**Background**

A firm rents out small racing quadcopters by the day. Pilots fly them by the view from an onboard camera. Most are beginners, who clip gates and land hard many times a day. The firm's staff repair the craft in the field between heats. It needs a 120 mm class craft with three-inch propellers, 2,000 a year.

**Goals**

- Sustained lift of at least four times the take-off weight, and 2.8 N from each propeller in short bursts.
- Take-off mass of 190 g at most.
- Heats of two minutes, at an average of a third of the full-throttle current, using no more than 80% of the battery.
- Propellers changed without tools. One must not fit a motor that turns the wrong way.
- A damaged corner renewed on its own in 15 minutes, with hand tools and no soldering. One spare must fit any corner.
- Camera tilt adjustable from 5° to 35° upward.
- When the craft lands on its nose or back on flat ground, the frame touches before the lens does.
- Propellers stop when the radio link is lost or a blade is blocked.

**Constraints**

- Motor diagonal 120 mm. The craft fits a case compartment of 190 x 190 x 90 mm with propellers and battery on.
- It takes the firm's stock of spares:
  - battery: three lithium polymer cells, 11.1 V, 500 mAh, 25 x 44 x 18 mm, 42 g, with XT30 and JST XH plugs
  - camera: 19 mm wide, one M2 thread in each side
  - circuit boards: M2 holes on a 20 x 20 mm square
  - motors: M2 holes on a 9 or 12 mm circle
- Use is outdoors in dry weather, 0 to 35 °C, over grass and dust.
- The maker is a small model-aircraft workshop. It does not work carbon laminate, and the volume pays for dedicated tooling on three small parts at most.

The designer's answer:

## What the numbers ask

I budget 160 g at take-off. Aluminium in the frame may add about 11 g and the battery tray adds 12 g, so I calculate with 183 g, or 1.80 N. Four times that is 7.2 N, or 1.8 N from each rotor. The worst flight load on an arm is the 2.8 N burst. Crashes load it far harder, so quick repair matters as much as strength.

## Placing four discs and a battery

Three-inch propellers are 76 mm across, so little is left on a 120 mm diagonal.

| Choice | Taken | Rejected, and why |
|---|---|---|
| Motor pattern | Stretched: 78.3 mm across, 91 mm lengthwise | Square, 84.9 mm both ways: 161 mm wide instead of 154, and only 9 mm between front and rear discs instead of 15 |
| Battery | Under the arms | On the deck: its corner lies 36 mm from a motor axis, at blade height and inside the 38 mm blade radius |
| Frame | Four separate arms | One cut cross: a bent corner scraps all of it |
| Propeller fixing | Threaded hub | Loose nut: needs a spanner and gets lost in grass |

The price of the stretch is 2.3 mm between left and right blade tips. The deck's ears clear the blades by 1.7 mm.

Left bare under the arms, the battery would take the landings, and a crushed or pierced cell can catch fire. At 25 mm wide, it would also let the craft tip easily. So a tray of 1.5 mm aluminium, 49 mm wide over its ears, lies 3 mm below the battery strap. Four 30 mm posts hang it from ears of the bottom plate, which hold them 7 mm outside the arms. An ear's section modulus is 7.2 × 1.5²/6 = 2.7 mm³, so it bends at about 500 × 2.7/7 = 190 N, a hundred times the craft's weight at rest. A hard landing is a shock, though. An ear is 3EI/L³ = 1,260 N/mm stiff and stores only 190²/(2 × 1,260) = 14 N mm, so by themselves the four bend after a flat fall of about 4 × 14/1.80 = 31 mm. The tray needs soft feet, which aren't in the model yet. The battery slides in from the rear.

## Arms that come off singly

Each arm is 6 x 3 mm in its parallel length. From there to the motor is 40 mm, and the section modulus is 6 × 3²/6 = 9 mm³. The burst gives 2.8 × 40/9 = 12 MPa. Aluminium 7075-T6 yields near 500 MPa, so an arm bends at about 500 × 9/40 = 112 N. Phenolic laminate would be less than a sixth as stiff.

The roots meet between two 1.5 mm plates. A red locator on top sends a cross-shaped key and four 4.47 mm bosses down through the upper plate. Each arm has a reamed 4.5 mm hole for its boss and sits between two ribs of the key. Clearance holes alone would add their play to a blade gap of only 2.3 mm. An M3 screw from below draws each arm up, and an M2 stack screw is its second fixing. The hole pattern lets one arm shape serve all corners, turned over for two of them.

## Lift from a 17.6 mm motor

Direct drive needs no reducer. A winding of 3,100 rpm/V gives 60/(2π × 3,100) = 0.0031 N m/A. At 7.5 A that is 0.022 N m after losses, and at 9 A it is 0.027 N m. The propeller takes 0.022 N m at 22,500 rpm, which is 52 W at the shaft. At 65% of ideal efficiency, lift is (0.65 × 52 × √(2 × 1.2 × 0.00454))^⅔ = 2.3 N. Lift follows torque, so 9 A gives 2.3 × 0.027/0.022 = 2.8 N. Both need a thrust stand.

Lift pulls the bell and shaft upward. An E-clip and washer pass it to the lower bearing, which bears on a shoulder in the motor base. The bearings are 2 x 5 x 2.5 mm, with centres 8.1 mm apart. The magnets run 0.15 mm from the stator.

## Propellers fitted by hand, one way only

The bell carries an M5 stud, left-hand on the clockwise motors and right-hand on the others. Drag therefore tightens each propeller, and the wrong one will not screw on. A wrong rotor would take a propeller that pushes downward, so bell and upright are black at the clockwise corners and red at the others. When the motor brakes, about 0.021 N m tries to undo it. A nylon pellet holds it. It is rated at 0.14 N m after five fittings; more are to be tested. Fingers 30 mm out on two blades then need 0.14/0.06 = 2.3 N each to turn it. A new pellet grips harder, and a blade strike screws the hub down tighter.

A blade of about 0.62 g, centred 22 mm out, pulls about 92 N at 2,600 rad/s. On 16 mm² of polycarbonate that is 6 MPa.

## Boards, current and heat

Four motors at 9 A would draw 36 A. A third of that is 12 A, and 80% of the battery would last exactly 120 s. The speed controller therefore holds the total to 30 A, which also suits the XT30 plug. That gives each rotor only 2.3 N, so for two seconds in any ten it lets 36 A through, within the plug's 60 A peak. A 40 A fuse guards against short circuits only.

The speed controller lies lowest. Its side wings bring the motor pads out from under the flight controller, so they can be soldered from above. The flight controller sits on silicone grommets. Three leads run along the top of each arm. The pod's units have keyed plugs. The camera is unplugged first; the other wires lie in loops, so that the pod lifts 20 mm before they are unplugged.

The 15 mm uprights leave 5.2 mm over the flight controller. The signal sockets take 1.4 mm and the radio units 2.5 mm, so 1.3 mm remains for 0.6 mm wires.

## A lens behind two plates

Two 2 mm side plates stand 20 mm apart and hold the camera on its own M2 threads. A third standoff lies 8.3 mm from the pivot, and its screws run in an arc slot of each plate. It touches both holder and lens ring, and its screws lock the angle. The slot's ends stop the tilt at 3° and 42°. Fixed brackets would need one set for each angle.

## Materials and processes

Moulds for the two hands of propeller and one cutting die use up the tooling allowance. The other metal and laminate pieces are cut on general machines.

| Pieces | Material | Process and what it asks |
|---|---|---|
| Arms, bottom and clamp plates, battery tray | Aluminium 7075-T6, 3 and 1.5 mm | Routed; boss hole reamed in the arm, screw holes countersunk in the tray |
| Deck, side plates, battery plate | Phenolic laminate, 2.5, 2 and 1.5 mm | Routed; corner reliefs at the deck's tabs |
| Locator | 7075-T6 | Milled; key and bosses in one set-up |
| Bells | 7075-T6 | Turned, then milled |
| Uprights, standoffs, motor bases, hub inserts | 6061-T6 | Turned; bases also milled |
| Rotor rings | Mild steel S235 | Turned from tube |
| Shafts | Stainless 420 | Turned, hardened, ground |
| Propellers | Polycarbonate | Moulded over the insert; 0.5 mm trailing edge, 0.5° draft a side |
| Battery pad | CR rubber, 3 mm | Die-cut |
| Three boards | FR4 | Etched, placed, reflowed |

Stators, magnets, bearings, camera, radio units, plugs, tray posts and screws are bought.

## Building and field repair

Motors, board stack and pod are built on the bench. Clamp plate, arms and bottom plate go onto the locator, then the stack, the battery plate and the motors. The leads are soldered, the pod is plugged in and screwed on from below, the tray goes on with its posts, and the propellers and then the battery go on last.

To change an arm, slide out the battery and take off the tray with its posts, whose four upper screws are reached from above. Then remove four arm screws, four stack nuts, one upright screw and four motor screws. The arm then drops away, and the motor stays on its leads.

## Check against the brief

The motor plugs asked for below are still to be worked out, and the model that follows doesn't have them. They hold up its release because the brief needs them, and the tray's feet and drop test hold it up for safety.

| Target | Verdict |
|---|---|
| Sustained lift, 4 times weight | To be tested; 4 × 2.3/1.80 = 5.1, or 4 × 2.3/1.86 = 4.9 if the motor plugs and the tray's feet bring it to 190 g |
| 2.8 N bursts | One rotor: to be tested; estimated at 2.8 N with no margin. All four at once: to be tested; they draw 4 × 9 = 36 A, which the speed controller lets through for two seconds. At 22,500 × √(0.027/0.022) = 24,900 rpm a motor needs 24,900/3,100 + 9 × 0.25 = 10.3 V, so the 11.1 V battery may sag by 0.8 V; whether it holds that is to be tested |
| 190 g | To be tested; about 183 g estimated, without the motor plugs and the tray's feet, for which 7 g remain |
| Two-minute heat | To be tested; 0.8 × 1,800 A s/10 A = 144 s. At 12 A, a third of the 36 A burst, it is 120 s, with no margin |
| Propellers without tools, right hand only | Right hand: met as built, by the threads; after a motor change, only with the right rotor for the corner, which the colours show. Without tools: not shown; the force is to be measured with a new pellet and after blade strikes, and if fingers can't turn the hub, it needs a weaker pellet or a low-friction washer under it |
| One corner renewed, one spare | Arm: 17 fasteners with the tray's, no soldering, one spare for all corners; the 15 minutes are to be tested. Motor: missed, its leads are soldered. They need a keyed three-pole plug for 9 A, whose room and mass are to be worked out. A motor's stud suits only the two corners that turn its way, so each spare motor is packed with a rotor of either hand, changed at the E-clip |
| Tilt 5° to 35° | Met: 3° to 42° |
| Frame touches before lens | Met: the lens stays inside the plates' outline, by only 0.4 mm at the lowest tilt |
| Stop on lost link or blocked blade | To be tested |
| 120 mm diagonal, case compartment | Met as drawn: 154 x 167 x 80 mm with the tray, which leaves 10 mm for its feet |
| Firm's spares | Met at the mounting faces; a stock motor without the same M5 stud needs its own propeller, and nothing here then keeps the wrong hand off it, so the firm must be asked which studs its motors have. Each needs the new plug soldered on beforehand |
| Dry weather, dust, 0 to 35 °C | To be tested |

Weak spots, all still open:

- The parallel length of an arm, 3EI/L³ = 45 N/mm stiff, stores only 112²/(2 × 45) = 139 N mm before it bends. That is a fall of about 80 mm onto one tip, so arms are consumables. The firm must say how many it will bear; if more than that bend, they need a larger section.
- Play at the arm roots may cut the tip gap to an estimated 1.5 mm. It is to be measured on built frames, and the key fitted closer if it comes out smaller.
- The speed controller loses 4 × 7.5² × 0.0064 = 1.4 W in its transistors, and an estimated 4 W in all. Its temperature relies on propeller wash and must be measured; if it runs too hot, it needs a heat sink.
- The bearings have shields only, and grit can enter the 0.15 mm air gap. If dust trials jam a motor, its openings need a screen.
- A stone that dents the tray by more than 3 mm presses on the strap and the battery, and a crushed or pierced cell can catch fire. A sideways landing may bend the tray's posts. Both are to be drop-tested.
- A new motor needs a soldering iron.

design.py (build123d, millimetres) builds the pieces and their assembly, and ends with product, the parts list, where each made piece names the folder of its shop programs. Its other words: bodies: what moves as one, the first standing still; joins: how the copies of a body hold; joints: a tree, each at 0 in the pose drawn; stops: copies that meet at the end of a range; cables: drawn only; order: each copy with the way it comes from, and how far; show: about six seconds of the product at work; yearly: how many are made in a year; spec: the ratings, loads, sizes and flows of such a product; drives: what moves each axis; tools: tool points with their payload; balances: it walks, flies, swims or balances. Part 1 of 2:

FILE: design.py
"""Three-inch FPV racing quadcopter on a 120 mm stretched X frame. The lens looks along -y; +x is the craft's left."""

import math

from build123d import *


# ---- Threads: (diameter, pitch) and clearance holes
M2, M3, M5, M8_FINE = (2, 0.4), (3, 0.5), (5, 0.8), (8, 0.5)
M2_HOLE, M3_HOLE = 2.2, 3.2

WHEELBASE, ARM_ANGLE = 120, 49.3
ARM_T, ARM_W = 3, 6
ARM_WAIST, ARM_FLARE = 12.1, 20  # half width between two arms; radius at which the arm runs parallel
MITRE_GAP = 0.03  # a side, between two arm roots
PAD_LOBE_R, PAD_NOTCH_R, PAD_FLARE_R = 3.5, 3, 6
BUMPER_R, BUMPER_AT = 2.2, 8.2
MOTOR_PCD, SMALL_MOTOR_PCD = 12, 9  # M2 bolt circles of 13 to 14 mm and of 11 mm stators
CLIP_RELIEF_D = 4.8
UPRIGHT_AT, EAR_R = (6.2, 17), 3.7
UPRIGHT_D, UPRIGHT_L = 4.8, 15
KNURL_TEETH, KNURL_TWIST, KNURL_MARGIN = 12, 165, 0.8
KNURL_DEPTH = 0.08
STACK_PITCH = 20  # 20 x 20 M2 stack pattern
PLATE_T, PLATE_LOBE_R, PLATE_WAIST = 1.5, 3.6, 11.6
ARM_SCREW_AT, ARM_SCREW_L, FRAME_SCREW_L = (5.4, 6.6), 12, 8
LOCATOR_T, LOCATOR_LOBE_R, LOCATOR_WAIST = 1.5, 2.8, 1.5
BOSS_SEAT_D, BOSS_PLAY, BOSS_HOLE = 4.5, 0.03, 4.8  # each arm's reamed hole on its boss; the hole in the clamp plate
KEY_W, KEY_L, KEY_H, KEY_ROOT_R = 2, 12, 4.2, 1.1  # cross key between the arm roots, as high as the bosses
KEY_PLAY, KEY_SLOT_PLAY = MITRE_GAP, 0.2  # a side, at the arms and in the clamp plate
TONGUE_W, TONGUE_NECK, TONGUE_END, TONGUE_TIE_Y = 7, 4, 25.2, 22  # the battery lead is tied to it
LEAD_IN = 0.3

# ---- Pod. Side plate places are (forward, up) from the camera's pivot
POD_W, SIDE_T, DECK_T = 20, 2, 2.5
PIVOT_AHEAD, PIVOT_OVER_DECK = 4, 13.3
TAB_L, TAB_AHEAD, TAB_PLAY, TAB_LEAD_IN = 7, 1.2, 0.1, 0.5
PIVOT_HOLE = 2.05  # close on its screw
DECK_NOTCH_Y, RELIEF_R = 12.4, 0.85
SIDE_OUTLINE = [(-0.8, 12.8, 8), (7.6, 12.8, 3), (16.1, 3.2, 2.6), (13.8, -2.4, 8), (8.8, -10, 8), (6.3, -18.1, 2.4),
                (-12.2, -18.1, 2.4), (-12.8, -10.7, 2.2), (-20, -8.8, 2.8), (-20.8, -4, 3), (-16.8, 3.5, 1.4),
                (-14.7, 3.6, 1.1), (-11, 8.8, 2)]  # corners with their radii
REAR_WINDOW_AT, REAR_WINDOW, REAR_WINDOW_LEAN = (-7.1, -1.7), (10, 5.8), 5
FRONT_WINDOW = [(5.5, 7.9, 2.2), (12.9, 2.5, 2.2), (5.5, -6, 2.1)]
CROSS_AT = [(-9.8, -10.8), (5.8, -10.8)]
CROSS_D, CROSS_WAIST_D, CROSS_END_L, CROSS_THREAD_L = 3.5, 3.2, 5, 5
CROSS_L = POD_W - 0.2  # short, so that the screws pinch deck, tail board and camera between the side plates
TILT, TILT_RANGE = 20, (3, 42)  # the lens points so far up
TAIL_AT, TAIL_LEAN = (-16.6, -4), 25
TAIL_H, TAIL_T, TAIL_TAB = 8, 1.2, 4.6
TAIL_SLOT = (5.4, 1.6)  # as wide as the cutter needs
BUZZER_D, BUZZER_H, BUZZER_PINS = 9, 4.2, 4
TAIL_PADS, TAIL_PAD_Y = [1.1, -1.1, -3.3, 3.3], -2.6  # 5 V, ground, LED data, buzzer

# ---- Camera, micro format. Its own axes: y up, z along the lens, origin on the pivot
CAMERA_W, LUG_H = 19, 4.6
HOLDER_W, HOLDER_H, HOLDER_BACK, HOLDER_FRONT = 11.6, 15, -2, 2.2
CAMERA_BOARD_Z, CAMERA_BOARD_T = -6.3, 1
CAMERA_POSTS = [(-7, 7.4), (7, -7.4)]
PIVOT_SCREW_L, PIVOT_THREAD_L = 7, 5
LENS_THREAD_D, LENS_HEAD_D, LENS_HEAD_Z, LENS_FRONT = M8_FINE[0], 9.4, 7.4, 12.2  # M8 lens mount
LOCK_RING_D, LOCK_RING_T = 11.4, 2.8
CAP_D, CAP_L, CAP_FRONT = 10.8, 5, 13.3
CAP_GRIP = 0.2  # by which the soft cap is stretched over the lens
CAMERA_SOCKET, CAMERA_SOCKET_AT = (10, 3.4, 4.7), (4, 7.7)  # 1.25 mm pitch, six ways

# ---- Motor, size 1306. Heights are from the arm's top
BELL_D, RING_BORE, RING_Z, RING_H = 17.6, 16, 3, 7.5
STATOR_D, STATOR_H, STATOR_Z, TEETH, END_TURN = 13, 6, 3.5, 9, 1
MAGNETS, AIR_GAP, MAGNET_W, BOND = 12, 0.15, 3, 0.02
MAGNET_POCKET_W = 3.1  # between the teeth of the bell's spigot
BASE_T, BASE_ARM_W, BASE_CORE_R = 2, 4, 4.2
TUBE_D, TUBE_TOP, TUBE_BORE, SHOULDER_D = 6, 10.7, 4.2, 7
BEARING_D, BEARING_W, BEARING_SPLIT_D, BEARING_SINK = 5, 2.5, 3.2, 0.1  # MR52ZZ
BEARING_SEAT_D = 4.99  # a light press
SHAFT_D, SHAFT_Z, SHAFT_L, SHAFT_EDGE = 2, -1.5, 18, 0.1
SHAFT_PRESS, SHAFT_PLAY, END_FLOAT = 0.01, 0.01, 0.15  # tight in the bell; sliding in the bearings; along the axis
CLIP_GROOVE_D, CLIP_GROOVE_W, CLIP_T, WASHER_D, WASHER_T = 1.5, 0.5, 0.4, 3, 0.3  # DIN 6799 1.5
PILOT_D, PILOT_EXTRA = 1.6, 0.7  # the drilled hole behind the shaft's seat; the shaft's end face lands on its rim
SPIGOT_L, SPIGOT_BORE, RING_PRESS = 1.9, 14.4, 0.03
SEAT_D, SEAT_Z, STUD_L = 9, 13, 10.5  # M5 propeller stud
STUD_RELIEF_D, STUD_RELIEF_L = 3.9, 1.2
WINDOWS, WINDOW_R, WINDOW_W, WINDOW_ARC = 6, 5.9, 2.3, 26
LEAD_PITCH, LEAD_Z = 1.2, 1.2

# ---- Propeller. Rows: radius, leading and trailing edge across, their heights over the hub's underside, thickness
PROP_D, BLADES, HUB_D, HUB_H, HUB_EDGE, HUB_RIM_R, TIP_R = 76, 3, 12, 7.5, 0.3, 0.4, 2
BLADE = [(3, 4.1, -4.1, 5.7, 1.6, 2.6), (5.7, 4.35, -4.35, 6, 1.35, 2.8), (6.3, 4.15, -4.15, 6.1, 1.3, 2.3), (7.1, 4.15, -4.15, 6.3, 1.2, 2),  # blend into the hub
         (8.5, 4.4, -4.5, 6.7, 1.1, 1.8), (11, 4.9, -5, 7.1, 1, 1.7), (15, 5.4, -5.6, 7.5, 1.1, 1.55), (20, 5.9, -6.2, 7.8, 1.3, 1.4),
         (26, 6.3, -6.7, 8, 1.7, 1.3), (32, 6.5, -6.9, 8, 2.1, 1.3), (35.5, 6.5, -6.9, 8, 2.3, 1.3), (39, 6.5, -6.8, 8, 2.6, 1.3)]
# Share of that thickness along the chord: a round nose, and a trailing edge of 0.5, the least that the mould fills
AEROFOIL = [(0, 0), (0.02, 0.36), (0.08, 0.68), (0.19, 0.92), (0.36, 1), (0.57, 0.97), (0.76, 0.88), (0.9, 0.72), (1, 0.4)]
CAMBER, DRAFT = 0.03, 1
INSERT_D, INSERT_L, HUB_BORE = 6.5, 6.5, 5.2  # knurled M5 insert in the hub
PELLET_D, PELLET_Z = 2, 4  # nylon lock in the insert's wall

# ---- Stack and supply
ESC_W, ESC_T, FC_W, FC_T, BOARD_CORNER_R = 28, 1.2, 27, 0.8, 3.4
ESC_WINGS, WING_R = (34, 16), 1  # they bring the motor pads out from under the flight controller
SPACER_L, STACK_SCREW_L, LOCK_NUT_H = 3, 18, 2.2
GROMMET_D, GROMMET_NECK_D, GROMMET_FOOT, GROMMET_TOP = 4.4, 3, 3.3, 0.6  # as fitted, 0.3 shorter than free
PHASE_PAD_X, PHASE_PITCH, PHASE_HOLE_D = 15.3, 4.6, 1.2
SUPPLY_PAD_AT, SUPPLY_HOLE_D = (2.2, 11.5), 2.4
LINK_WAYS, LINK_SOCKET, LINK_SETBACK = 6, (8, 4.3, 2.9), 0.5  # JST SH, 1.0 mm pitch; its mouth behind the board's front edge
PLUG_GRIP = 0.04  # by which a plug's body is larger than its socket
USB_SOCKET = (7.5, 5, 2.5)  # USB micro-B
SIGNAL_WAYS, SIGNAL_PITCH, SIGNAL_SOCKET = 4, 1.2, (6.6, 4.3, 1.4)  # JST ACH; its plug goes in from above
SIGNAL_SOCKET_OFFSET, SIGNAL_SOCKET_X, SIGNAL_SOCKET_Y = 3.9, -10.7, 9.7  # two at the right edge, two at the rear
VTX_SIZE, VTX_Y, RX_SIZE, RX_Y, TAPE_T = (14, 11, 2), 6.6, (12, 9, 2), -3.8, 0.5
CAPACITOR_D, CAPACITOR_L, CAPACITOR_PITCH, CAPACITOR_Y, LEG_D = 6.3, 8, 2.5, 16.5, 0.5
FUSE_D, FUSE_L, FUSE_AT = 4, 10, (1.3, 15.4)  # in its sleeve
SUPPLY_WIRE, MINUS_LEAD_X = 2, -1.7
PACK, PACK_EDGE_R = (25, 44, 18), 2  # three cells, 500 mAh
BALANCE_PLUG = (4.1, 7.6, 12.3)  # JST XH, four ways
PACK_PLATE, PACK_PLATE_R, PACK_PLATE_END_W = (16, 27), 2, 13  # its ends are narrow, so that the stack nuts stay in sight and reach
PACK_PAD_T, PACK_PAD_NOTCH = 3, 6.4
STRAP_W, STRAP_T, STRAP_SPACER_D, STRAP_SPACER_L = 8, 1.5, 5, 3
TRAY, TRAY_T, TRAY_R, TRAY_GAP = (26, 46), 1.5, 4, 3  # the gap is between tray and strap
TRAY_POST_AT, TRAY_POST_D, TRAY_THREAD_L, TRAY_EAR_R = (21, STACK_PITCH / 2), 4, 6, 2
FLAT_HEAD_D = 3.8  # countersunk M2
LOOM_D, LOOM_TIE_X, TIE_W, TIE_T = 1.5, -6.2, 1.8, 0.6  # the tail board's wires are tied to the rear cross standoff
XT30, XT30_AT = (10.2, 5.2, 8), (6, 30.5)  # body of each half of the XT30 plug

# ---- Heights over the floor, and places that follow from the sizes
PACK_Z = TRAY_T + TRAY_GAP + STRAP_T
PACK_PLATE_Z = PACK_Z + PACK[2] + PACK_PAD_T
BOTTOM_Z = PACK_PLATE_Z + PLATE_T + STRAP_SPACER_L
TRAY_POST_L = BOTTOM_Z - TRAY_T
ARM_Z = BOTTOM_Z + PLATE_T
ARM_TOP = ARM_Z + ARM_T
CLAMP_TOP = ARM_TOP + PLATE_T
DECK_Z = ARM_TOP + UPRIGHT_L
ESC_Z = CLAMP_TOP + SPACER_L
FC_Z = ESC_Z + ESC_T + GROMMET_FOOT
FC_TOP = FC_Z + FC_T
BALANCE_AT = ((PACK[0] + BALANCE_PLUG[0]) / 2, 0, PACK_Z + PACK[2] / 2)
BOSS_D = BOSS_SEAT_D - BOSS_PLAY
PIVOT = Vector(0, -PIVOT_AHEAD, DECK_Z + DECK_T + PIVOT_OVER_DECK)
XT30_Z = ARM_TOP - 9.5
FUSE_Z = CLAMP_TOP + FUSE_D / 2
CAPACITOR_Z = FUSE_Z + math.sqrt(((CAPACITOR_D + FUSE_D) / 2) ** 2 - FUSE_AT[0] ** 2)
MINUS_LEAD_Z = CAPACITOR_Z - math.sqrt(((CAPACITOR_D + SUPPLY_WIRE) / 2) ** 2 - MINUS_LEAD_X ** 2)
BELL_FLOOR = TUBE_TOP + WASHER_T
CLIP_Z = BEARING_SINK - WASHER_T - END_FLOAT - CLIP_T
SHAFT_SEAT_L = SHAFT_Z + SHAFT_L - BELL_FLOOR
LOCK_AT = (HOLDER_FRONT + CROSS_D / 2, (LOCK_RING_D + CROSS_WAIST_D) / 2)  # the lock standoff bears on the holder's face and on the lens ring
LOCK_R, LOCK_ANGLE = math.hypot(*LOCK_AT), math.degrees(math.atan2(LOCK_AT[1], LOCK_AT[0]))
LOCK_SLOT_MIDDLE = LOCK_ANGLE + sum(TILT_RANGE) / 2
LOCK_SLOT_ARC = TILT_RANGE[1] - TILT_RANGE[0] - math.degrees((M2_HOLE - M2[0]) / LOCK_R)
CAMERA_BOARD_FRONT = CAMERA_BOARD_Z + CAMERA_BOARD_T
CORNERS = [(-1, 1), (-1, -1), (1, -1), (1, 1)]  # rear right, front right, front left, rear left
BLADE_ANGLES = [82, 67, 116, 98]
LOW = (Align.CENTER, Align.CENTER, Align.MIN)
HIGH = (Align.CENTER, Align.CENTER, Align.MAX)


def polar(radius, angle):
    return radius * math.cos(math.radians(angle)), radius * math.sin(math.radians(angle))


def on_arm(along, across=0):
    """A place by its distance along the rear left arm, and across it toward the craft's middle line."""
    (x, y), (u, v) = polar(along, ARM_ANGLE), polar(across, ARM_ANGLE + 90)
    return x + u, y + v


def four(x, y):
    return [(sx * x, sy * y) for sx, sy in CORNERS]


MOTOR_AT = on_arm(WHEELBASE / 2)
STACK_AT = four(STACK_PITCH / 2, STACK_PITCH / 2)
PHASE_ROWS = [k * PHASE_PITCH for k in (1, 0, -1)]
PHASE_PADS = [[(sx * PHASE_PAD_X, sy * (row + PHASE_PITCH / 4)) for row in PHASE_ROWS] for sx, sy in CORNERS]  # of each motor
# Transmitter, receiver, tail board and camera: each socket's middle, and its turn from a mouth that faces forward
SIGNAL_SOCKETS = [*[((SIGNAL_SOCKET_X, side * SIGNAL_SOCKET_OFFSET), 90) for side in (1, -1)],
                  *[((side * SIGNAL_SOCKET_OFFSET, SIGNAL_SOCKET_Y), 180) for side in (-1, 1)]]


def blend(sketch, places, radius):
    """Rounds the sketch's corner that is nearest to each place."""
    for place in places:
        fillet(sketch.vertices().sort_by_distance((*place, 0))[0], radius)


def rounded_polygon(corners):
    with BuildSketch(mode=Mode.PRIVATE) as outline:
        with BuildLine():
            FilletPolyline([c[:2] for c in corners], radius=[c[2] for c in corners], close=True)
        make_face()
    face = outline.face()
    return face if face.normal_at().Z > 0 else -face


def arc_about_origin(radius, middle, span):
    return Edge.make_circle(radius, start_angle=middle - span / 2, end_angle=middle + span / 2)


def turned(profile):
    """A body of revolution about z from (radius, z) corners."""
    with BuildPart(mode=Mode.PRIVATE) as body:
        with BuildSketch(Plane.XZ):
            with BuildLine():
                Polyline(profile, close=True)
            make_face()
        revolve(axis=Axis.Z)
    return body.part


# ---------------------------------------------------------------- frame

def cross_key(play=0.0):
    with BuildSketch(mode=Mode.PRIVATE) as key:
        for turn in (0, 90):
            SlotOverall(KEY_L + 2 * play, KEY_W + 2 * play, rotation=turn)
        blend(key, four(KEY_W / 2, KEY_W / 2), KEY_ROOT_R + 3 * play)
    return key.sketch


def notch(a, a_r, b, b_r, radius):
    """Where a hollow arc of that radius, left of the way from lobe a to lobe b, touches each of them."""
    a, b = Vector(a), Vector(b)
    span = (b - a).length
    turn = math.acos(((a_r + radius) ** 2 + span ** 2 - (b_r + radius) ** 2) / (2 * span * (a_r + radius)))
    centre = a + (b - a).normalized().rotate(Axis.Z, math.degrees(turn)) * (a_r + radius)
    return a + (centre - a).normalized() * a_r, b + (centre - b).normalized() * b_r


def motor_pad():
    """Four lobes round the screws, a bumper at the tip, and the flare into the arm, which lies toward -x."""
    bolt = MOTOR_PCD / 2 / math.sqrt(2)
    inner, outer, flare_y = Vector(-bolt, bolt), Vector(bolt, bolt), ARM_W / 2 + PAD_FLARE_R
    flare_x = -bolt - math.sqrt((PAD_FLARE_R + PAD_LOBE_R) ** 2 - (flare_y - bolt) ** 2)
    stops = [(flare_x, ARM_W / 2), inner + (Vector(flare_x, flare_y) - inner).normalized() * PAD_LOBE_R,
             *notch(inner, PAD_LOBE_R, outer, PAD_LOBE_R, PAD_NOTCH_R), *notch(outer, PAD_LOBE_R, (BUMPER_AT, 0), BUMPER_R, RELIEF_R)]
    with BuildSketch(mode=Mode.PRIVATE) as pad:
        with BuildLine():
            for a, b, radius in zip(stops, stops[1:], (-PAD_FLARE_R, PAD_LOBE_R, -PAD_NOTCH_R, PAD_LOBE_R, -RELIEF_R)):
                RadiusArc(a, b, radius)
            mirror(about=Plane.XZ)
            ThreePointArc(stops[-1], (BUMPER_AT + BUMPER_R, 0), (stops[-1].X, -stops[-1].Y))
            Line((flare_x, -ARM_W / 2), stops[0])
        make_face()
    return pad.sketch


def make_arm():
    """The rear left arm. Turned round or over, it serves all four corners."""
    ear_x, ear_y = UPRIGHT_AT
    crotch = (MITRE_GAP, DECK_NOTCH_Y)
    with BuildPart() as arm:
        with BuildSketch() as outline:
            with BuildLine():
                Polyline((ARM_WAIST, MITRE_GAP), (MITRE_GAP, MITRE_GAP), crotch)
                RadiusArc(crotch, (ear_x - EAR_R, DECK_NOTCH_Y + ear_x - EAR_R), -(ear_x - EAR_R))
                Polyline((ear_x - EAR_R, DECK_NOTCH_Y + ear_x - EAR_R), (ear_x - EAR_R, ear_y), UPRIGHT_AT, on_arm(ARM_FLARE - 3, ARM_W / 2),
                         on_arm(WHEELBASE / 2, ARM_W / 2), on_arm(WHEELBASE / 2, -ARM_W / 2), on_arm(ARM_FLARE, -ARM_W / 2))
                RadiusArc(on_arm(ARM_FLARE, -ARM_W / 2), (ARM_WAIST, MITRE_GAP), -28)
            make_face()
            with Locations(UPRIGHT_AT):
                Circle(EAR_R)
            blend(outline, [on_arm(ARM_FLARE, -ARM_W / 2)], 10)
            blend(outline, [on_arm(ARM_FLARE, ARM_W / 2)], 2.8)
            with Locations(Location(MOTOR_AT, ARM_ANGLE)):
                add(motor_pad())
            add(cross_key(KEY_PLAY), mode=Mode.SUBTRACT)
            with Locations(Location(MOTOR_AT, ARM_ANGLE)):
                Circle(CLIP_RELIEF_D / 2, mode=Mode.SUBTRACT)
                with PolarLocations((MOTOR_PCD + SMALL_MOTOR_PCD) / 4, 4, 45):
                    SlotCenterToCenter((MOTOR_PCD - SMALL_MOTOR_PCD) / 2, M2_HOLE, mode=Mode.SUBTRACT)
        extrude(amount=ARM_T)
        with Locations(UPRIGHT_AT):
            Hole(M3_HOLE / 2)
        with Locations(ARM_SCREW_AT):
            Hole(BOSS_SEAT_D / 2)
        with Locations(STACK_AT[3]):
            Hole(M2_HOLE / 2)
    return arm.part


def clover(at, lobe_r, waist, blend_r):
    """Four round lobes on a rectangle of half sides waist."""
    with BuildSketch(mode=Mode.PRIVATE) as outline:
        Rectangle(2 * waist[0], 2 * waist[1])
        with Locations(four(*at)):
            Circle(lobe_r)
        fillet(outline.vertices().filter_by(lambda v: min(abs(abs(v.X) - waist[0]), abs(abs(v.Y) - waist[1])) < 1e-6), blend_r)
    return outline.sketch


def centre_outline():
    return clover(STACK_AT[3], PLATE_LOBE_R, (PLATE_WAIST, PLATE_WAIST), 8)


def make_bottom_plate():
    """Its four ears carry the tray's posts."""
    ear_x, ear_y = TRAY_POST_AT
    with BuildPart() as plate:
        with BuildSketch() as outline:
            Rectangle(2 * PLATE_WAIST, 2 * ear_y)
            with Locations((0, ear_y), (0, -ear_y)):
                SlotCenterToCenter(2 * ear_x, 2 * PLATE_LOBE_R)
            blend(outline, four(PLATE_WAIST, ear_y - PLATE_LOBE_R), TRAY_EAR_R)
        extrude(amount=PLATE_T)
        with Locations(four(*TRAY_POST_AT)):
            Hole(M2_HOLE / 2)
        with Locations(four(*ARM_SCREW_AT)):
            Hole(M3_HOLE / 2)
        with Locations(STACK_AT):
            Hole(M2_HOLE / 2)
    return plate.part


def make_clamp_plate():
    with BuildPart() as plate:
        with BuildSketch() as outline:
            add(centre_outline())
            with Locations((0, TONGUE_END / 2)):
                RectangleRounded(TONGUE_W, TONGUE_END, RELIEF_R)
            blend(outline, [(side * TONGUE_W / 2, PLATE_WAIST) for side in (1, -1)], RELIEF_R)
            with Locations([(side * TONGUE_W / 2, TONGUE_TIE_Y) for side in (1, -1)]):
                RectangleRounded(TONGUE_W - TONGUE_NECK, TIE_W + 0.8, RELIEF_R, mode=Mode.SUBTRACT)
            add(cross_key(KEY_SLOT_PLAY), mode=Mode.SUBTRACT)
        extrude(amount=PLATE_T)
        with Locations(four(*ARM_SCREW_AT)):
            Hole(BOSS_HOLE / 2)
        with Locations(STACK_AT):
            Hole(M2_HOLE / 2)
    return plate.part


def locator_outline():
    return clover(ARM_SCREW_AT, LOCATOR_LOBE_R, [a + LOCATOR_WAIST for a in ARM_SCREW_AT], 2.5)


def make_locator():
    """The flange lies on the clamp plate (z = 0); key and bosses point down. Each arm sits on a boss and between two ribs of the key."""
    with BuildPart() as locator:
        extrude(locator_outline(), amount=LOCATOR_T)
        with Locations(four(*ARM_SCREW_AT)):
            Cylinder(BOSS_D / 2, KEY_H, align=HIGH)
        extrude(cross_key(), amount=KEY_H, dir=(0, 0, -1))
        chamfer(locator.edges().group_by(Axis.Z)[0], LEAD_IN)
        with Locations(four(*ARM_SCREW_AT)):
            Hole(M3[0] / 2)
    return locator.part


def make_battery_plate():
    """Hangs on the arm screws; the strap runs between it and the bottom plate."""
    wide, long = PACK_PLATE
    margin = wide / 2 - ARM_SCREW_AT[0]
    with BuildPart() as plate:
        with BuildSketch() as outline:
            RectangleRounded(wide, 2 * (ARM_SCREW_AT[1] + margin), margin)
            RectangleRounded(PACK_PLATE_END_W, long, PACK_PLATE_R)
            blend(outline, four(PACK_PLATE_END_W / 2, ARM_SCREW_AT[1] + margin), RELIEF_R)
        extrude(amount=PLATE_T)
        with Locations(four(*ARM_SCREW_AT)):
            Hole(M3_HOLE / 2)
    return plate.part


def make_tray():
    """Takes the landings in place of the battery. The strap is reached between its ears."""
    ear_x, ear_y = TRAY_POST_AT
    with BuildPart() as tray:
        with BuildSketch() as outline:
            RectangleRounded(*TRAY, TRAY_R)
            with Locations((0, ear_y), (0, -ear_y)):
                SlotCenterToCenter(2 * ear_x, 2 * PLATE_LOBE_R)
            blend(outline, [*four(TRAY[0] / 2, ear_y - PLATE_LOBE_R), *four(TRAY[0] / 2, ear_y + PLATE_LOBE_R)], TRAY_EAR_R)
        extrude(amount=TRAY_T)
        with Locations(four(*TRAY_POST_AT)):
            Hole(M2_HOLE / 2)
        holes = tray.edges().filter_by(GeomType.CIRCLE).filter_by(lambda e: e.is_closed).group_by(Axis.Z)
        chamfer(holes[0], (FLAT_HEAD_D - M2_HOLE) / 2)
    return tray.part


def make_tray_post():
    with BuildPart() as post:
        Cylinder(TRAY_POST_D / 2, TRAY_POST_L, align=LOW)
        with Locations((0, 0, 0), (0, 0, TRAY_POST_L)):
            Cylinder(M2[0] / 2, 2 * TRAY_THREAD_L, mode=Mode.SUBTRACT)
    return post.part


def make_upright():
    """Diamond-knurled, tapped M3 from both ends."""
    r, knurled = UPRIGHT_D / 2, UPRIGHT_L - 2 * KNURL_MARGIN
    with BuildPart() as upright:
        Cylinder(r, UPRIGHT_L, align=LOW)
        chamfer(upright.edges().filter_by(GeomType.CIRCLE), 0.2)
        Hole(M3[0] / 2)
        with BuildSketch(mode=Mode.PRIVATE) as groove:
            Polygon((r - KNURL_DEPTH, 0), (r + KNURL_DEPTH, -0.25), (r + KNURL_DEPTH, 0.25), align=None)
        for hand in (1, -1):
            with Locations((0, 0, KNURL_MARGIN)), PolarLocations(0, KNURL_TEETH, hand * 90 / KNURL_TEETH):
                add(Solid.extrude_linear_with_rotation(groove.face(), (0, 0, 0), (0, 0, knurled), hand * KNURL_TWIST), mode=Mode.SUBTRACT)
    return upright.part


def make_deck():
    ear_x, ear_y = UPRIGHT_AT
    ear_r = POD_W / 2 - ear_x
    with BuildPart() as deck:
        with BuildSketch() as outline:
            Rectangle(POD_W, 2 * ear_y)
            with Locations((0, ear_y), (0, -ear_y)):
                SlotOverall(2 * (ear_y - DECK_NOTCH_Y), 2 * (ear_x - ear_r), rotation=90, mode=Mode.SUBTRACT)
            with Locations(four(*UPRIGHT_AT)):
                Circle(ear_r)
            with Locations((0, -TAB_AHEAD)):
                Rectangle(POD_W + 2 * SIDE_T, TAB_L)
                with Locations(four(POD_W / 2, TAB_L / 2 + RELIEF_R)):
                    Circle(RELIEF_R, mode=Mode.SUBTRACT)  # lets the side plate seat
            chamfer(outline.vertices().filter_by(lambda v: abs(v.X) > (POD_W + SIDE_T) / 2), TAB_LEAD_IN)
        extrude(amount=DECK_T)
        with Locations(four(*UPRIGHT_AT)):
            Hole(M3_HOLE / 2)
    return deck.part


def make_side_plate():
    """Flat, with x forward and y up from the camera's pivot."""
    with BuildPart() as plate:
        with BuildSketch():
            add(rounded_polygon(SIDE_OUTLINE))
            add(rounded_polygon(FRONT_WINDOW), mode=Mode.SUBTRACT)
            with Locations(REAR_WINDOW_AT):
                SlotOverall(*REAR_WINDOW, rotation=90 - REAR_WINDOW_LEAN, mode=Mode.SUBTRACT)
            with Locations((TAB_AHEAD - PIVOT_AHEAD, -PIVOT_OVER_DECK - DECK_T / 2)):
                SlotCenterToCenter(TAB_L - 0.3, DECK_T + 2 * TAB_PLAY, mode=Mode.SUBTRACT)
            with Locations(TAIL_AT):
                SlotOverall(*TAIL_SLOT, rotation=90 + TAIL_LEAN, mode=Mode.SUBTRACT)
            SlotArc(arc_about_origin(LOCK_R, LOCK_SLOT_MIDDLE, LOCK_SLOT_ARC), M2_HOLE, mode=Mode.SUBTRACT)
        extrude(amount=SIDE_T)
        Hole(PIVOT_HOLE / 2)
        with Locations(CROSS_AT):
            Hole(M2_HOLE / 2)
    return plate.part


def make_cross_standoff():
    """Waisted, tapped M2 at both ends."""
    r, waist, end, step = CROSS_D / 2, CROSS_WAIST_D / 2, CROSS_L / 2, CROSS_L / 2 - CROSS_END_L
    half = [(waist, step - 0.6), (r, step), (r, end - 0.15), (r - 0.15, end), (M2[0] / 2, end), (M2[0] / 2, end - CROSS_THREAD_L),
            ((M2[0] - M2[1]) / 2, end - CROSS_THREAD_L)]
    with BuildPart() as standoff:
        add(turned([*half, *[(x, -z) for x, z in reversed(half)]]))
    return standoff.part


# ---------------------------------------------------------------- motor

def base_outline():
    with BuildSketch(mode=Mode.PRIVATE) as outline:
        Circle(BASE_CORE_R)
        for turn in (45, -45):
            SlotCenterToCenter(MOTOR_PCD, BASE_ARM_W, rotation=turn)
        fillet(outline.vertices().filter_by(lambda v: math.hypot(v.X, v.Y) < BASE_CORE_R + 0.01 and abs(v.Y) > 0.01), 1.6)
    return outline.sketch


def make_motor_base():
    with BuildPart() as base:
        extrude(base_outline(), amount=BASE_T)
        Cylinder(SHOULDER_D / 2, STATOR_Z, align=LOW)
        Cylinder(TUBE_D / 2, TUBE_TOP, align=LOW)
        Hole(TUBE_BORE / 2)
        Cylinder(BEARING_SEAT_D / 2, BEARING_SINK + BEARING_W, align=LOW, mode=Mode.SUBTRACT)
        with Locations((0, 0, TUBE_TOP)):
            Cylinder(BEARING_SEAT_D / 2, BEARING_W, align=HIGH, mode=Mode.SUBTRACT)
        ends = base.edges().filter_by(GeomType.CIRCLE).filter_by(lambda e: e.is_closed).group_by(Axis.Z)
        chamfer(ends[0] + ends[-1], 0.1)
        with PolarLocations(MOTOR_PCD / 2, 4, 45):
            Hole(M2[0] / 2)
    return base.part


def make_stator_core():
    with BuildPart() as core:
        with BuildSketch(Plane.XY.offset(STATOR_Z)):
            Circle(STATOR_D / 2)
            Circle(STATOR_D / 2 - 0.5, mode=Mode.SUBTRACT)
            with PolarLocations(STATOR_D / 2, TEETH, 180 / TEETH):
                Rectangle(2, 0.9, mode=Mode.SUBTRACT)
            with PolarLocations(4.8, TEETH):
                Rectangle(2.7, 1.1)
            Circle(SHOULDER_D / 2 + 0.2)
            Circle(TUBE_D / 2 + BOND, mode=Mode.SUBTRACT)
        extrude(amount=STATOR_H)
    return core.part


def make_stator_winding():
    """One coil a tooth, the crossovers under them, and three sleeved lead joints toward -x."""
    with BuildPart() as winding:
        middle, high = STATOR_Z + STATOR_H / 2, STATOR_H + 2 * END_TURN
        with BuildPart(mode=Mode.PRIVATE) as coil:
            for radius, width in ((3.8, 2.4), (5.7, 3.5)):
                with BuildSketch(Plane.YZ.offset(radius)), Locations((0, middle)):
                    RectangleRounded(width, high, 0.9)
            loft()
            with Locations((4.8, 0, middle)):
                Box(3, 1.1, STATOR_H, mode=Mode.SUBTRACT)
        with PolarLocations(0, TEETH):
            add(coil.part)
        with Locations((0, 0, STATOR_Z - END_TURN - 0.1)):
            Cylinder(5.3, 0.5, align=LOW)
            Cylinder(4.3, 0.5, align=LOW, mode=Mode.SUBTRACT)
        with Locations([(-4.8, k * LEAD_PITCH, LEAD_Z - 0.5) for k in (-1, 0, 1)]):
            Cylinder(0.4, STATOR_Z - END_TURN - LEAD_Z + 0.6, align=LOW)
    return winding.part


def make_ring(bore, outside, length):
    with BuildPart() as ring:
        Cylinder(outside / 2, length, align=LOW)
        Hole(bore / 2)
    return ring.part


def bell_profile():
    """The bell's outside as (radius, z), from the stud's end down to the spigot's face."""
    r, rim, top, stud = BELL_D / 2, RING_Z + RING_H, SEAT_Z + STUD_L, M5[0] / 2
    spigot, relief = (RING_BORE + RING_PRESS) / 2, STUD_RELIEF_D / 2
    return [(stud - 0.5, top), (stud, top - 0.5), (stud, SEAT_Z + STUD_RELIEF_L), (relief, SEAT_Z + STUD_RELIEF_L), (relief, SEAT_Z),
            (SEAT_D / 2, SEAT_Z), (SEAT_D / 2, SEAT_Z - 0.6), (r - 1, rim + 1.4), (r, rim + 0.4), (r, rim),
            (spigot, rim), (spigot, rim - SPIGOT_L + 0.2), (spigot - 0.1, rim - SPIGOT_L)]


def make_bell():
    """The stud's M5 is right-hand on the anticlockwise motors and left-hand on the clockwise ones, so that drag holds the propellers down.

    The teeth of the spigot space the magnets. The finished rotor is balanced to G2.5 with putty between them
    """
    outside, bore, pilot, seat = bell_profile(), SHAFT_D / 2, PILOT_D / 2, BELL_FLOOR + SHAFT_SEAT_L
    inside = [(SPIGOT_BORE / 2, outside[-1][1]), (SPIGOT_BORE / 2, BELL_FLOOR), (bore + 0.15, BELL_FLOOR), (bore, BELL_FLOOR + 0.15),
              (bore, seat), (pilot, seat), (pilot, seat + PILOT_EXTRA), (0, seat + PILOT_EXTRA + 0.6 * pilot), (0, outside[0][1])]
    with BuildPart() as bell:
        add(turned(outside + inside))
        with BuildSketch(Plane.XY.offset(BELL_FLOOR)):
            for k in range(WINDOWS):
                SlotArc(arc_about_origin(WINDOW_R, k * 360 / WINDOWS, WINDOW_ARC), WINDOW_W)
        extrude(amount=SEAT_Z - BELL_FLOOR, mode=Mode.SUBTRACT)
        with Locations((0, 0, STATOR_Z + STATOR_H)), PolarLocations(SPIGOT_BORE / 2, MAGNETS):
            Box(BELL_D - SPIGOT_BORE, MAGNET_POCKET_W, SPIGOT_L, align=HIGH, mode=Mode.SUBTRACT)
    return bell.part


def make_rotor_ring():
    with BuildPart() as ring:
        Cylinder(BELL_D / 2, RING_H, align=LOW)
        Hole(RING_BORE / 2)
        chamfer(ring.edges().filter_by(GeomType.CIRCLE), 0.1)
    return ring.part


def make_magnet():
    with BuildPart() as magnet:
        with BuildSketch(Plane.XY.offset(STATOR_Z)):
            Circle(RING_BORE / 2 - BOND)
            Circle(STATOR_D / 2 + AIR_GAP, mode=Mode.SUBTRACT)
            Rectangle(RING_BORE, MAGNET_W, align=(Align.MIN, Align.CENTER), mode=Mode.INTERSECT)
        extrude(amount=STATOR_H)
    return magnet.part


def make_shaft():
    with BuildPart() as shaft:
        with Locations((0, 0, SHAFT_Z)):
            Cylinder((SHAFT_D - SHAFT_PLAY) / 2, SHAFT_L, align=LOW)
        with Locations((0, 0, BELL_FLOOR)):
            Cylinder((SHAFT_D + SHAFT_PRESS) / 2, SHAFT_SEAT_L, align=LOW)
        ends = shaft.edges().filter_by(GeomType.CIRCLE).group_by(Axis.Z)
        chamfer(ends[0] + ends[-1], SHAFT_EDGE)
        with Locations((0, 0, CLIP_Z)):
            Cylinder(SHAFT_D, CLIP_GROOVE_W, align=LOW, mode=Mode.SUBTRACT)
            Cylinder(CLIP_GROOVE_D / 2, CLIP_GROOVE_W, align=LOW)
    return shaft.part


def make_e_clip():
    with BuildPart() as clip:
        with BuildSketch():
            Circle(2)
            Circle(CLIP_GROOVE_D / 2, mode=Mode.SUBTRACT)
            Polygon((0.3, -0.64), (2.2, -1), (2.2, 1), (0.3, 0.64), align=None, mode=Mode.SUBTRACT)
        extrude(amount=CLIP_T)
    return clip.part


# ---------------------------------------------------------------- propeller

def blade_point(row, s, share=0):
    """A point s of the way from leading to trailing edge: on the back for a share of the thickness above 0, on the face for one below."""
    radius, lead, trail, high, low, thick = row
    chord, y = math.hypot(lead - trail, high - low), lead + (trail - lead) * s
    x = radius if row in (BLADE[0], BLADE[-1]) else math.sqrt(radius ** 2 - y * y)
    return x, y, high + (low - high) * s + 4 * CAMBER * chord * s * (1 - s) + share * thick / 2 * chord / (lead - trail)


def blade_section(row):
    points = [blade_point(row, s, share) for s, share in AEROFOIL[::-1]] + [blade_point(row, s, -share) for s, share in AEROFOIL[1:]]
    return Wire([Edge.make_spline(points, parameters=list(range(len(points)))), Edge.make_line(points[-1], points[0])])


def make_blade():
    _, lead, trail, *_ = BLADE[-2]
    with BuildPart(mode=Mode.PRIVATE) as blade:
        add(Solid.make_loft([blade_section(row) for row in BLADE]))
        with BuildSketch(Plane.XY.offset(-1)) as plan:
            with Locations((0, (lead + trail) / 2)):
                Rectangle(PROP_D, lead - trail + 0.4, align=(Align.MIN, Align.CENTER))
            Circle(PROP_D / 2, mode=Mode.INTERSECT)
            blend(plan, [(PROP_D / 2, lead), (PROP_D / 2, trail)], TIP_R)
        extrude(amount=HUB_H + 3, dir=(0, 0, 1), mode=Mode.INTERSECT)
    return blade.part


def propeller_moulding():
    """The anticlockwise propeller with a solid hub."""
    r, lean = HUB_D / 2, HUB_H * math.tan(math.radians(DRAFT / 2))
    with BuildPart(mode=Mode.PRIVATE) as moulding:
        add(turned([(0, 0), (r - HUB_EDGE, 0), (r, HUB_EDGE), (r - lean, HUB_H), (0, HUB_H)]))
        fillet(moulding.edges().filter_by(GeomType.CIRCLE).group_by(Axis.Z)[-1], HUB_RIM_R)
        with PolarLocations(0, BLADES):
            add(make_blade())
    return moulding.part


def make_propeller(hand):
    """hand 1 turns anticlockwise from above, -1 clockwise. The hub is moulded over its insert."""
    with BuildPart() as propeller:
        add(propeller_moulding())
        Cylinder(INSERT_D / 2, INSERT_L, align=LOW, mode=Mode.SUBTRACT)
        Hole(HUB_BORE / 2)
        if hand < 0:
            mirror(about=Plane.XZ, mode=Mode.REPLACE)
    return propeller.part


def make_hub_insert():
    """Diamond-knurled, and tapped M5 in the hand of its stud. It seats on the bell, so that the plastic bears no clamping force."""
    with BuildPart() as insert:
        Cylinder(INSERT_D / 2, INSERT_L, align=LOW)
        Hole(M5[0] / 2)
        with Locations(Plane.YZ), Locations((0, PELLET_Z)):
            Cylinder(PELLET_D / 2, INSERT_D, align=LOW, mode=Mode.SUBTRACT)
    return insert.part


def make_lock_pellet():
    """Drawn as the stud leaves it. As fitted it fills the thread to its crests, 0.4 deeper, and the hub's plastic backs it."""
    with BuildPart() as pellet:
        with Locations(Plane.YZ), Locations((0, PELLET_Z)):
            Cylinder(PELLET_D / 2, INSERT_D, align=LOW)
        add(make_ring(M5[0], INSERT_D, INSERT_L), mode=Mode.INTERSECT)
    return pellet.part


# ---------------------------------------------------------------- camera

def make_camera_holder():
    depth, middle = HOLDER_FRONT - HOLDER_BACK, (HOLDER_FRONT + HOLDER_BACK) / 2
    with BuildPart() as holder:
        with BuildSketch(Plane.XY.offset(HOLDER_BACK)):
            RectangleRounded(HOLDER_W, HOLDER_H, 0.8)
            RectangleRounded(CAMERA_W, LUG_H, 0.8)
            for x, y in CAMERA_POSTS:
                with Locations((x * 0.85, y * 0.92)):
                    RectangleRounded(4, 3.4, 0.8)
        extrude(amount=depth)
        with BuildSketch(Plane.XY.offset(CAMERA_BOARD_FRONT)):
            with Locations(CAMERA_POSTS):
                RectangleRounded(1.7, 2, 0.5)
            RectangleRounded(10, 6.4, 0.8)  # shroud round the sensor
        extrude(amount=HOLDER_BACK - CAMERA_BOARD_FRONT)
        with Locations((0, 0, HOLDER_FRONT)):
            Cylinder(LENS_THREAD_D / 2, depth - 0.6, align=HIGH, mode=Mode.SUBTRACT)
        Box(6, 4.6, 4 * depth, mode=Mode.SUBTRACT)
        for side in (1, -1):
            with Locations(Plane.YZ.offset(side * CAMERA_W / 2)):
                Cylinder(M2[0] / 2, 2 * PIVOT_THREAD_L, mode=Mode.SUBTRACT)
    return holder.part


def make_camera_board():
    with BuildPart() as board:
        with BuildSketch(Plane.XY.offset(CAMERA_BOARD_Z)):
            RectangleRounded(CAMERA_W - 0.4, CAMERA_W, 0.8)
        extrude(amount=CAMERA_BOARD_T)
        with Locations((0, 0, CAMERA_BOARD_FRONT)):
            Box(5.6, 4.2, 0.8, align=LOW)  # 1/3 inch sensor
    return board.part


def make_camera_chip():
    with BuildPart() as chip:
        Box(0.7, 1.7, 0.7, align=LOW)
    return chip.part


def make_socket(size, wall=0.5):
    """A shrouded socket standing on z = 0, open toward +z, with two latch windows in its +y wall."""
    wide, high, deep = size
    with BuildPart() as socket:
        Box(wide, high, deep, align=LOW)
        with Locations((0, 0, 1.2)):
            Box(wide - 2 * wall, high - 2 * wall, deep, align=LOW, mode=Mode.SUBTRACT)
        with Locations([(side * wide / 4, high / 2, deep * 0.6) for side in (1, -1)]):
            Box(0.7, 3 * wall, 0.9, mode=Mode.SUBTRACT)
    return socket.part


def make_plug(size, proud, ears=True, wall=0.5):
    """The crimp housing in that socket."""
    wide, high, deep = size
    with BuildPart() as plug:
        with Locations((0, 0, 1.2)):
            Box(wide - 2 * wall + PLUG_GRIP, high - 2 * wall + PLUG_GRIP, deep - 1.2 + proud, align=LOW)
        if ears:
            with Locations((0, 0, deep)):
                Box(wide, high - 2 * wall + PLUG_GRIP, proud, align=LOW)
    return plug.part


def make_lens():
    with BuildPart() as lens:
        add(turned([(0, HOLDER_BACK + 0.8), (LENS_THREAD_D / 2, HOLDER_BACK + 0.8), (LENS_THREAD_D / 2, LENS_HEAD_Z - 0.7), (LENS_HEAD_D / 2, LENS_HEAD_Z),
                    (LENS_HEAD_D / 2, LENS_FRONT - 0.3), (LENS_HEAD_D / 2 - 0.3, LENS_FRONT), (3.5, LENS_FRONT), (3.5, LENS_FRONT - 1.2), (0, LENS_FRONT - 1.2)]))
    return lens.part


def make_lens_glass():
    with BuildPart() as glass:
        with BuildSketch(Plane.XZ):
            with BuildLine():
                Polyline((0, LENS_FRONT - 0.05), (0, LENS_FRONT - 1.2), (3.5, LENS_FRONT - 1.2), (3.5, LENS_FRONT - 0.8))
                TangentArc((0, LENS_FRONT - 0.05), (3.5, LENS_FRONT - 0.8), tangent=(1, 0))
            make_face()
        revolve(axis=Axis.Z)
    return glass.part


def make_lock_ring():
    with BuildPart() as ring:
        with BuildSketch(Plane.XY.offset(HOLDER_FRONT)):
            Circle(LOCK_RING_D / 2)
            with PolarLocations(LOCK_RING_D / 2, 40):
                Rectangle(0.45, 0.45, rotation=45, mode=Mode.SUBTRACT)
            Circle(LENS_THREAD_D / 2, mode=Mode.SUBTRACT)
        extrude(amount=LOCK_RING_T)
    return ring.part


def make_lens_cap():
    r, back, bore = CAP_D / 2, CAP_FRONT - CAP_L, (LENS_HEAD_D - CAP_GRIP) / 2
    with BuildPart() as cap:
        add(turned([(0, LENS_FRONT), (bore, LENS_FRONT), (bore, back + 0.3), (bore + 0.3, back), (r, back), (r, CAP_FRONT - 0.2),
                    (r - 0.2, CAP_FRONT), (r - 0.5, CAP_FRONT), (r - 0.7, CAP_FRONT - 0.2), (0, CAP_FRONT - 0.2)]))
    return cap.part


# ---------------------------------------------------------------- boards and supply

def make_esc_board():
    with BuildPart() as board:
        with BuildSketch() as outline:
            RectangleRounded(ESC_W, ESC_W, BOARD_CORNER_R)
            RectangleRounded(*ESC_WINGS, WING_R)
            blend(outline, four(ESC_W / 2, ESC_WINGS[1] / 2), WING_R)
        extrude(amount=ESC_T)
        with Locations(STACK_AT):
            Hole(M2_HOLE / 2)
        with Locations([(side * SUPPLY_PAD_AT[0], SUPPLY_PAD_AT[1]) for side in (1, -1)]):
            Hole(SUPPLY_HOLE_D / 2)
        with Locations([at for motor in PHASE_PADS for at in motor]):
            Hole(PHASE_HOLE_D / 2)
    return board.part


def make_fc_board():
    with BuildPart() as board:
        with BuildSketch():
            RectangleRounded(FC_W, FC_W, BOARD_CORNER_R)
        extrude(amount=FC_T)
        with Locations(STACK_AT):
            Hole(GROMMET_NECK_D / 2)
    return board.part


def make_tail_board():
    """Lights and buzzer stand on +z, which faces aft."""
    with BuildPart() as board:
        with BuildSketch() as outline:
            Rectangle(POD_W + 2 * SIDE_T, TAIL_TAB)
            chamfer(outline.vertices(), TAB_LEAD_IN)
            Rectangle(POD_W, TAIL_H)
        extrude(amount=TAIL_T)
        with Locations([(side * BUZZER_PINS / 2, 0) for side in (1, -1)]):
            Hole(0.4)
    return board.part


def make_buzzer():
    with BuildPart() as buzzer:
        Cylinder(BUZZER_D / 2, BUZZER_H, align=LOW)
        fillet(buzzer.edges().group_by(Axis.Z)[-1], 0.4)
        with Locations((0, 0, BUZZER_H)):
            Hole(0.9, 1)
        with Locations([(side * BUZZER_PINS / 2, 0) for side in (1, -1)]):
            Cylinder(0.3, TAIL_T + 0.8, align=HIGH)
    return buzzer.part


def make_usb_socket():
    """Lies on z = 0 with its mouth at y = 0, facing -y."""
    wide, deep, high = USB_SOCKET
    with BuildPart() as socket:
        with BuildSketch(Plane.XZ):
            Polygon((-wide / 2, high), (-wide / 2, 1), (1 - wide / 2, 0), (wide / 2 - 1, 0), (wide / 2, 1), (wide / 2, high), align=None)
        extrude(amount=deep, dir=(0, 1, 0))
        with BuildSketch(Plane.XZ):
            Polygon((-3.45, 2.25), (-3.45, 1.15), (-2.7, 0.4), (2.7, 0.4), (3.45, 1.15), (3.45, 2.25), align=None)
            with Locations((0, 1.65)):
                Rectangle(5, 0.6, mode=Mode.SUBTRACT)
        extrude(amount=3.5, dir=(0, 1, 0), mode=Mode.SUBTRACT)
    return socket.part


def make_signal_plug(grip=PLUG_GRIP):
    """Lies in its socket with its wires toward -y. The shoulders at that end key it, and its contacts grip the socket's four blades."""
    wide, deep, high = SIGNAL_SOCKET
    with BuildPart() as plug:
        with BuildSketch(Plane.XY.offset(0.3)), Locations((0, -deep / 2)):
            Rectangle(wide - 1.6, deep - 0.6, align=(Align.CENTER, Align.MIN))
            Rectangle(wide - 1.2, 1, align=(Align.CENTER, Align.MIN))
        extrude(amount=high - 0.3)
        with Locations((0, 0.5, 0.3)), GridLocations(SIGNAL_PITCH, 0, SIGNAL_WAYS, 1):
            Box(0.3 - grip, 1.2 - grip, 0.8, align=LOW, mode=Mode.SUBTRACT)
    return plug.part


def make_signal_socket():
    with BuildPart() as socket:
        Box(*SIGNAL_SOCKET, align=LOW)
        add(make_signal_plug(grip=0), mode=Mode.SUBTRACT)
    return socket.part


def make_radio_unit(size):
    """A small board over its shield, hanging from z = 0 by its foam tape."""
    wide, long, high = size
    with BuildPart() as unit:
        Box(wide - 2, long - 2, TAPE_T, align=HIGH)
        with Locations((0, 0, -TAPE_T)):
            Box(wide, long, 0.8, align=HIGH)
            Box(wide - 4, long - 2, high, align=HIGH)
    return unit.part


def make_capacitor():
    """Lies along +y from its sealed end; its legs are bent down onto the speed controller's supply pads."""
    back, drop = SUPPLY_PAD_AT[1] - CAPACITOR_Y, ESC_Z + ESC_T + LEG_D / 2 - CAPACITOR_Z
    with BuildPart() as capacitor:
        Cylinder(CAPACITOR_D / 2, CAPACITOR_L, align=LOW, rotation=(-90, 0, 0))
        fillet(capacitor.edges().filter_by(GeomType.CIRCLE), 0.4)
        for x in (CAPACITOR_PITCH / 2, -CAPACITOR_PITCH / 2):
            with BuildLine() as leg:
                FilletPolyline((x, 0.3, 0), (x, -0.8, 0), (x, -2.6, drop), (x, back - 1, drop), radius=1)
            with BuildSketch(Plane.XZ.offset(-0.3)), Locations((x, 0)):
                Circle(LEG_D / 2)
            sweep(path=leg.line)
    return capacitor.part


def make_fuse():
    """Lies along +y, soldered into the plus lead."""
    with BuildPart() as fuse:
        Cylinder(FUSE_D / 2, FUSE_L, align=LOW, rotation=(-90, 0, 0))
        fillet(fuse.edges().filter_by(GeomType.CIRCLE), 0.6)
    return fuse.part


def make_grommet():
    with BuildPart() as grommet:
        Cylinder(GROMMET_D / 2, GROMMET_FOOT, align=HIGH)
        Cylinder(GROMMET_NECK_D / 2, FC_T, align=LOW)
        with Locations((0, 0, FC_T)):
            Cylinder(GROMMET_D / 2, GROMMET_TOP, align=LOW)
        Hole(M2[0] / 2 + 0.05)
    return grommet.part


def make_battery():
    with BuildPart() as pack:
        Box(*PACK, align=LOW)
        fillet(pack.edges(), PACK_EDGE_R)
    return pack.part


def make_balance_plug():
    """Lies flat on the pack's side, with its wires toward +y."""
    with BuildPart() as plug:
        Box(*BALANCE_PLUG)
        with Locations(Plane.XZ.offset(BALANCE_PLUG[1] / 2)), GridLocations(0, 2.5, 1, 4):
            Box(1, 1, 8, mode=Mode.SUBTRACT)
    return plug.part

def battery_pad_corners():
    """The battery plate's outline with four notches for the screw heads, as corners with their radii."""
    (x, y), half, side, end = ARM_SCREW_AT, PACK_PAD_NOTCH / 2, PACK_PLATE_END_W / 2, PACK_PLATE[1] / 2
    quarter = [(PACK_PLATE[0] / 2, y - half, 0.8), (x - half, y - half, 3), (x - half, y + half, 3), (side, y + half, 0.8), (side, end, PACK_PLATE_R)]
    return [(sx * u, sy * v, radius) for sx, sy in CORNERS for u, v, radius in quarter[::sx * sy]]


def make_battery_pad():
    """Keeps the pack off the screw heads."""
    with BuildPart() as pad:
        extrude(rounded_polygon(battery_pad_corners()), amount=PACK_PAD_T)
    return pad.part


def make_strap():
    """Drawn closed round the pack, its balance plug and the battery plate."""
    (wide, _, high), (x, _, z) = PACK, BALANCE_AT
    plug_x, plug_z, plate_top = x + BALANCE_PLUG[0] / 2, BALANCE_PLUG[2] / 2, PACK_PLATE_Z + PLATE_T
    with BuildPart() as strap:
        with BuildSketch(Plane.XZ) as band:
            Polygon((-wide / 2, PACK_Z), (wide / 2, PACK_Z), (plug_x, z - plug_z), (plug_x, z + plug_z), (PACK_PLATE[0] / 2, plate_top),
                    (-PACK_PLATE[0] / 2, plate_top), (-wide / 2, PACK_Z + high), align=None)
            blend(band, [(-wide / 2, PACK_Z), (wide / 2, PACK_Z), (-wide / 2, PACK_Z + high)], PACK_EDGE_R)
            inside = band.face()
            offset(amount=STRAP_T)
            add(inside, mode=Mode.SUBTRACT)
        extrude(amount=STRAP_W / 2, both=True)
    return strap.part


def make_cable_tie():
    """Drawn closed round a cross standoff along x and the wires that lie on top of it."""
    post_r, loom_r = CROSS_D / 2, LOOM_D / 2
    lean = math.degrees(math.asin((post_r - loom_r) / (post_r + loom_r)))
    low, high = Vector(polar(post_r, lean)), Vector(polar(loom_r, lean)) + (0, post_r + loom_r)
    with BuildPart() as tie:
        with BuildSketch(Plane.YZ) as band:
            with BuildLine():
                Line(low, high)
                mirror(about=Plane.YZ)
                ThreePointArc(high, (0, post_r + LOOM_D), (-high.X, high.Y))
                ThreePointArc(low, (0, -post_r), (-low.X, low.Y))
            make_face()
            inside = band.face()
            offset(amount=TIE_T)
            add(inside, mode=Mode.SUBTRACT)
        extrude(amount=TIE_W / 2, both=True)
        with Locations((0, post_r + 1.4, 0)):
            Box(2.8, 2.4, 2.8)
    return tie.part


def make_lead_tie():
    """Drawn closed round the clamp plate's tongue, the fuse, the minus lead and the capacitor."""
    with BuildPart() as tie:
        with BuildSketch(Plane.XZ) as band:
            with Locations((0, ARM_TOP + PLATE_T / 2)):
                Rectangle(TONGUE_NECK + 0.1, PLATE_T)
            for at, across in (((FUSE_AT[0], FUSE_Z), FUSE_D), ((MINUS_LEAD_X, MINUS_LEAD_Z), SUPPLY_WIRE), ((0, CAPACITOR_Z), CAPACITOR_D)):
                with Locations(at):
                    Circle(across / 2)
            inside = make_hull()
            offset(amount=TIE_T)
            add(inside, mode=Mode.SUBTRACT)
        extrude(amount=TIE_W / 2, both=True)
        with Locations((0, 0, ARM_TOP - TIE_T / 2)):
            Box(2.8, 2.8, 2.4, align=HIGH)
    return tie.part


def xt30_section(inset=0.0):
    """Square at the plus pole and round at the minus pole, which keys it."""
    with BuildSketch(mode=Mode.PRIVATE) as section:
        Rectangle(XT30[0] - 2 * inset, XT30[1] - 2 * inset)
        fillet(section.vertices().group_by(Axis.X)[0], 2.2 - inset)
    return section.sketch


def make_xt30_plug():
    with BuildPart() as plug:
        extrude(xt30_section(), amount=XT30[2])
        extrude(xt30_section(0.7), amount=5, mode=Mode.SUBTRACT)
    return plug.part


def make_xt30_socket():
    with BuildPart() as socket:
        extrude(xt30_section(), amount=XT30[2], dir=(0, 0, -1))
        extrude(xt30_section(0.7 - PLUG_GRIP / 2), amount=5)
    return socket.part


# ---------------------------------------------------------------- screws and nuts

def make_button_screw(thread, length):
    d = thread[0]
    head, high, key = {2: (3.5, 1.3, 1.3), 3: (5.7, 1.65, 2)}[d]
    with BuildPart() as screw:
        with BuildSketch(Plane.XZ):
            with BuildLine():
                Polyline((key * 0.6, high), (0, high), (0, -length), (d * 0.38, -length), (d / 2, d * 0.12 - length), (d / 2, 0), (head / 2, 0), (head / 2, 0.25))
                RadiusArc((head / 2, 0.25), (key * 0.6, high), -head * 0.55)
            make_face()
        revolve(axis=Axis.Z)
        with BuildSketch(Plane.XY.offset(high)):
            RegularPolygon(key / 2, 6, major_radius=False)
        extrude(amount=-high * 0.65, mode=Mode.SUBTRACT)
    return screw.part


def make_pan_screw(length):
    with BuildPart() as screw:
        Cylinder(M2[0] / 2, length, align=HIGH)
        Cylinder(2, 1.6, align=LOW)
        fillet(screw.edges().group_by(Axis.Z)[-1], 0.85)
        with BuildSketch(Plane.XY.offset(1.6)):
            Rectangle(2.2, 0.5)
            Rectangle(0.5, 2.2)
        extrude(amount=-1, mode=Mode.SUBTRACT)
    return screw.part


def make_flat_screw(length):
    """Countersunk M2, with the top of its head at z = 0."""
    r, head = M2[0] / 2, FLAT_HEAD_D / 2
    with BuildPart() as screw:
        add(turned([(0, 0), (head, 0), (r, r - head), (r, -length), (0, -length)]))
        with BuildSketch():
            RegularPolygon(0.65, 6, major_radius=False)
        extrude(amount=-0.7, mode=Mode.SUBTRACT)
    return screw.part


def make_nut(high):
    with BuildPart() as nut:
        with BuildSketch():
            RegularPolygon(2, 6, major_radius=False)
        extrude(amount=high)
        Hole(M2[0] / 2)
    return nut.part


def make_lock_nut():
    with BuildPart() as nut:
        add(make_nut(1.6))
        Cylinder(1.9, LOCK_NUT_H, align=LOW)
        fillet(nut.edges().group_by(Axis.Z)[-1], 0.3)
        Hole(M2[0] / 2)
    return nut.part


# ---------------------------------------------------------------- places

OVER = Rot(180, 0, 0)
MOTORS = [Location((sx * MOTOR_AT[0], sy * MOTOR_AT[1], ARM_TOP), math.degrees(math.atan2(sy * MOTOR_AT[1], sx * MOTOR_AT[0]))) for sx, sy in CORNERS]
PROPS = [Location((sx * MOTOR_AT[0], sy * MOTOR_AT[1], ARM_TOP + SEAT_Z), angle) for (sx, sy), angle in zip(CORNERS, BLADE_ANGLES)]
ARMS = [Pos(0, 0, ARM_TOP) * Rot(0, 180, 0), Pos(0, 0, ARM_Z) * Rot(0, 0, 180), Pos(0, 0, ARM_TOP) * OVER, Pos(0, 0, ARM_Z)]
BEARING_Z = [BEARING_SINK, TUBE_TOP - BEARING_W]
SIDE = Plane(PIVOT, x_dir=(0, -1, 0), z_dir=(-1, 0, 0)).location  # the pod's middle plane; its z points to the right side
LOOK = Vector(0, -math.cos(math.radians(TILT)), math.sin(math.radians(TILT)))
CAMERA = Plane(PIVOT, x_dir=(1, 0, 0), z_dir=LOOK).location
CAMERA_PORT = CAMERA * Pos(*CAMERA_SOCKET_AT, CAMERA_BOARD_Z) * Rot(0, 180, 0)
CROSS = [SIDE * Pos(*at) for at in (*CROSS_AT, polar(LOCK_R, LOCK_ANGLE + TILT))]
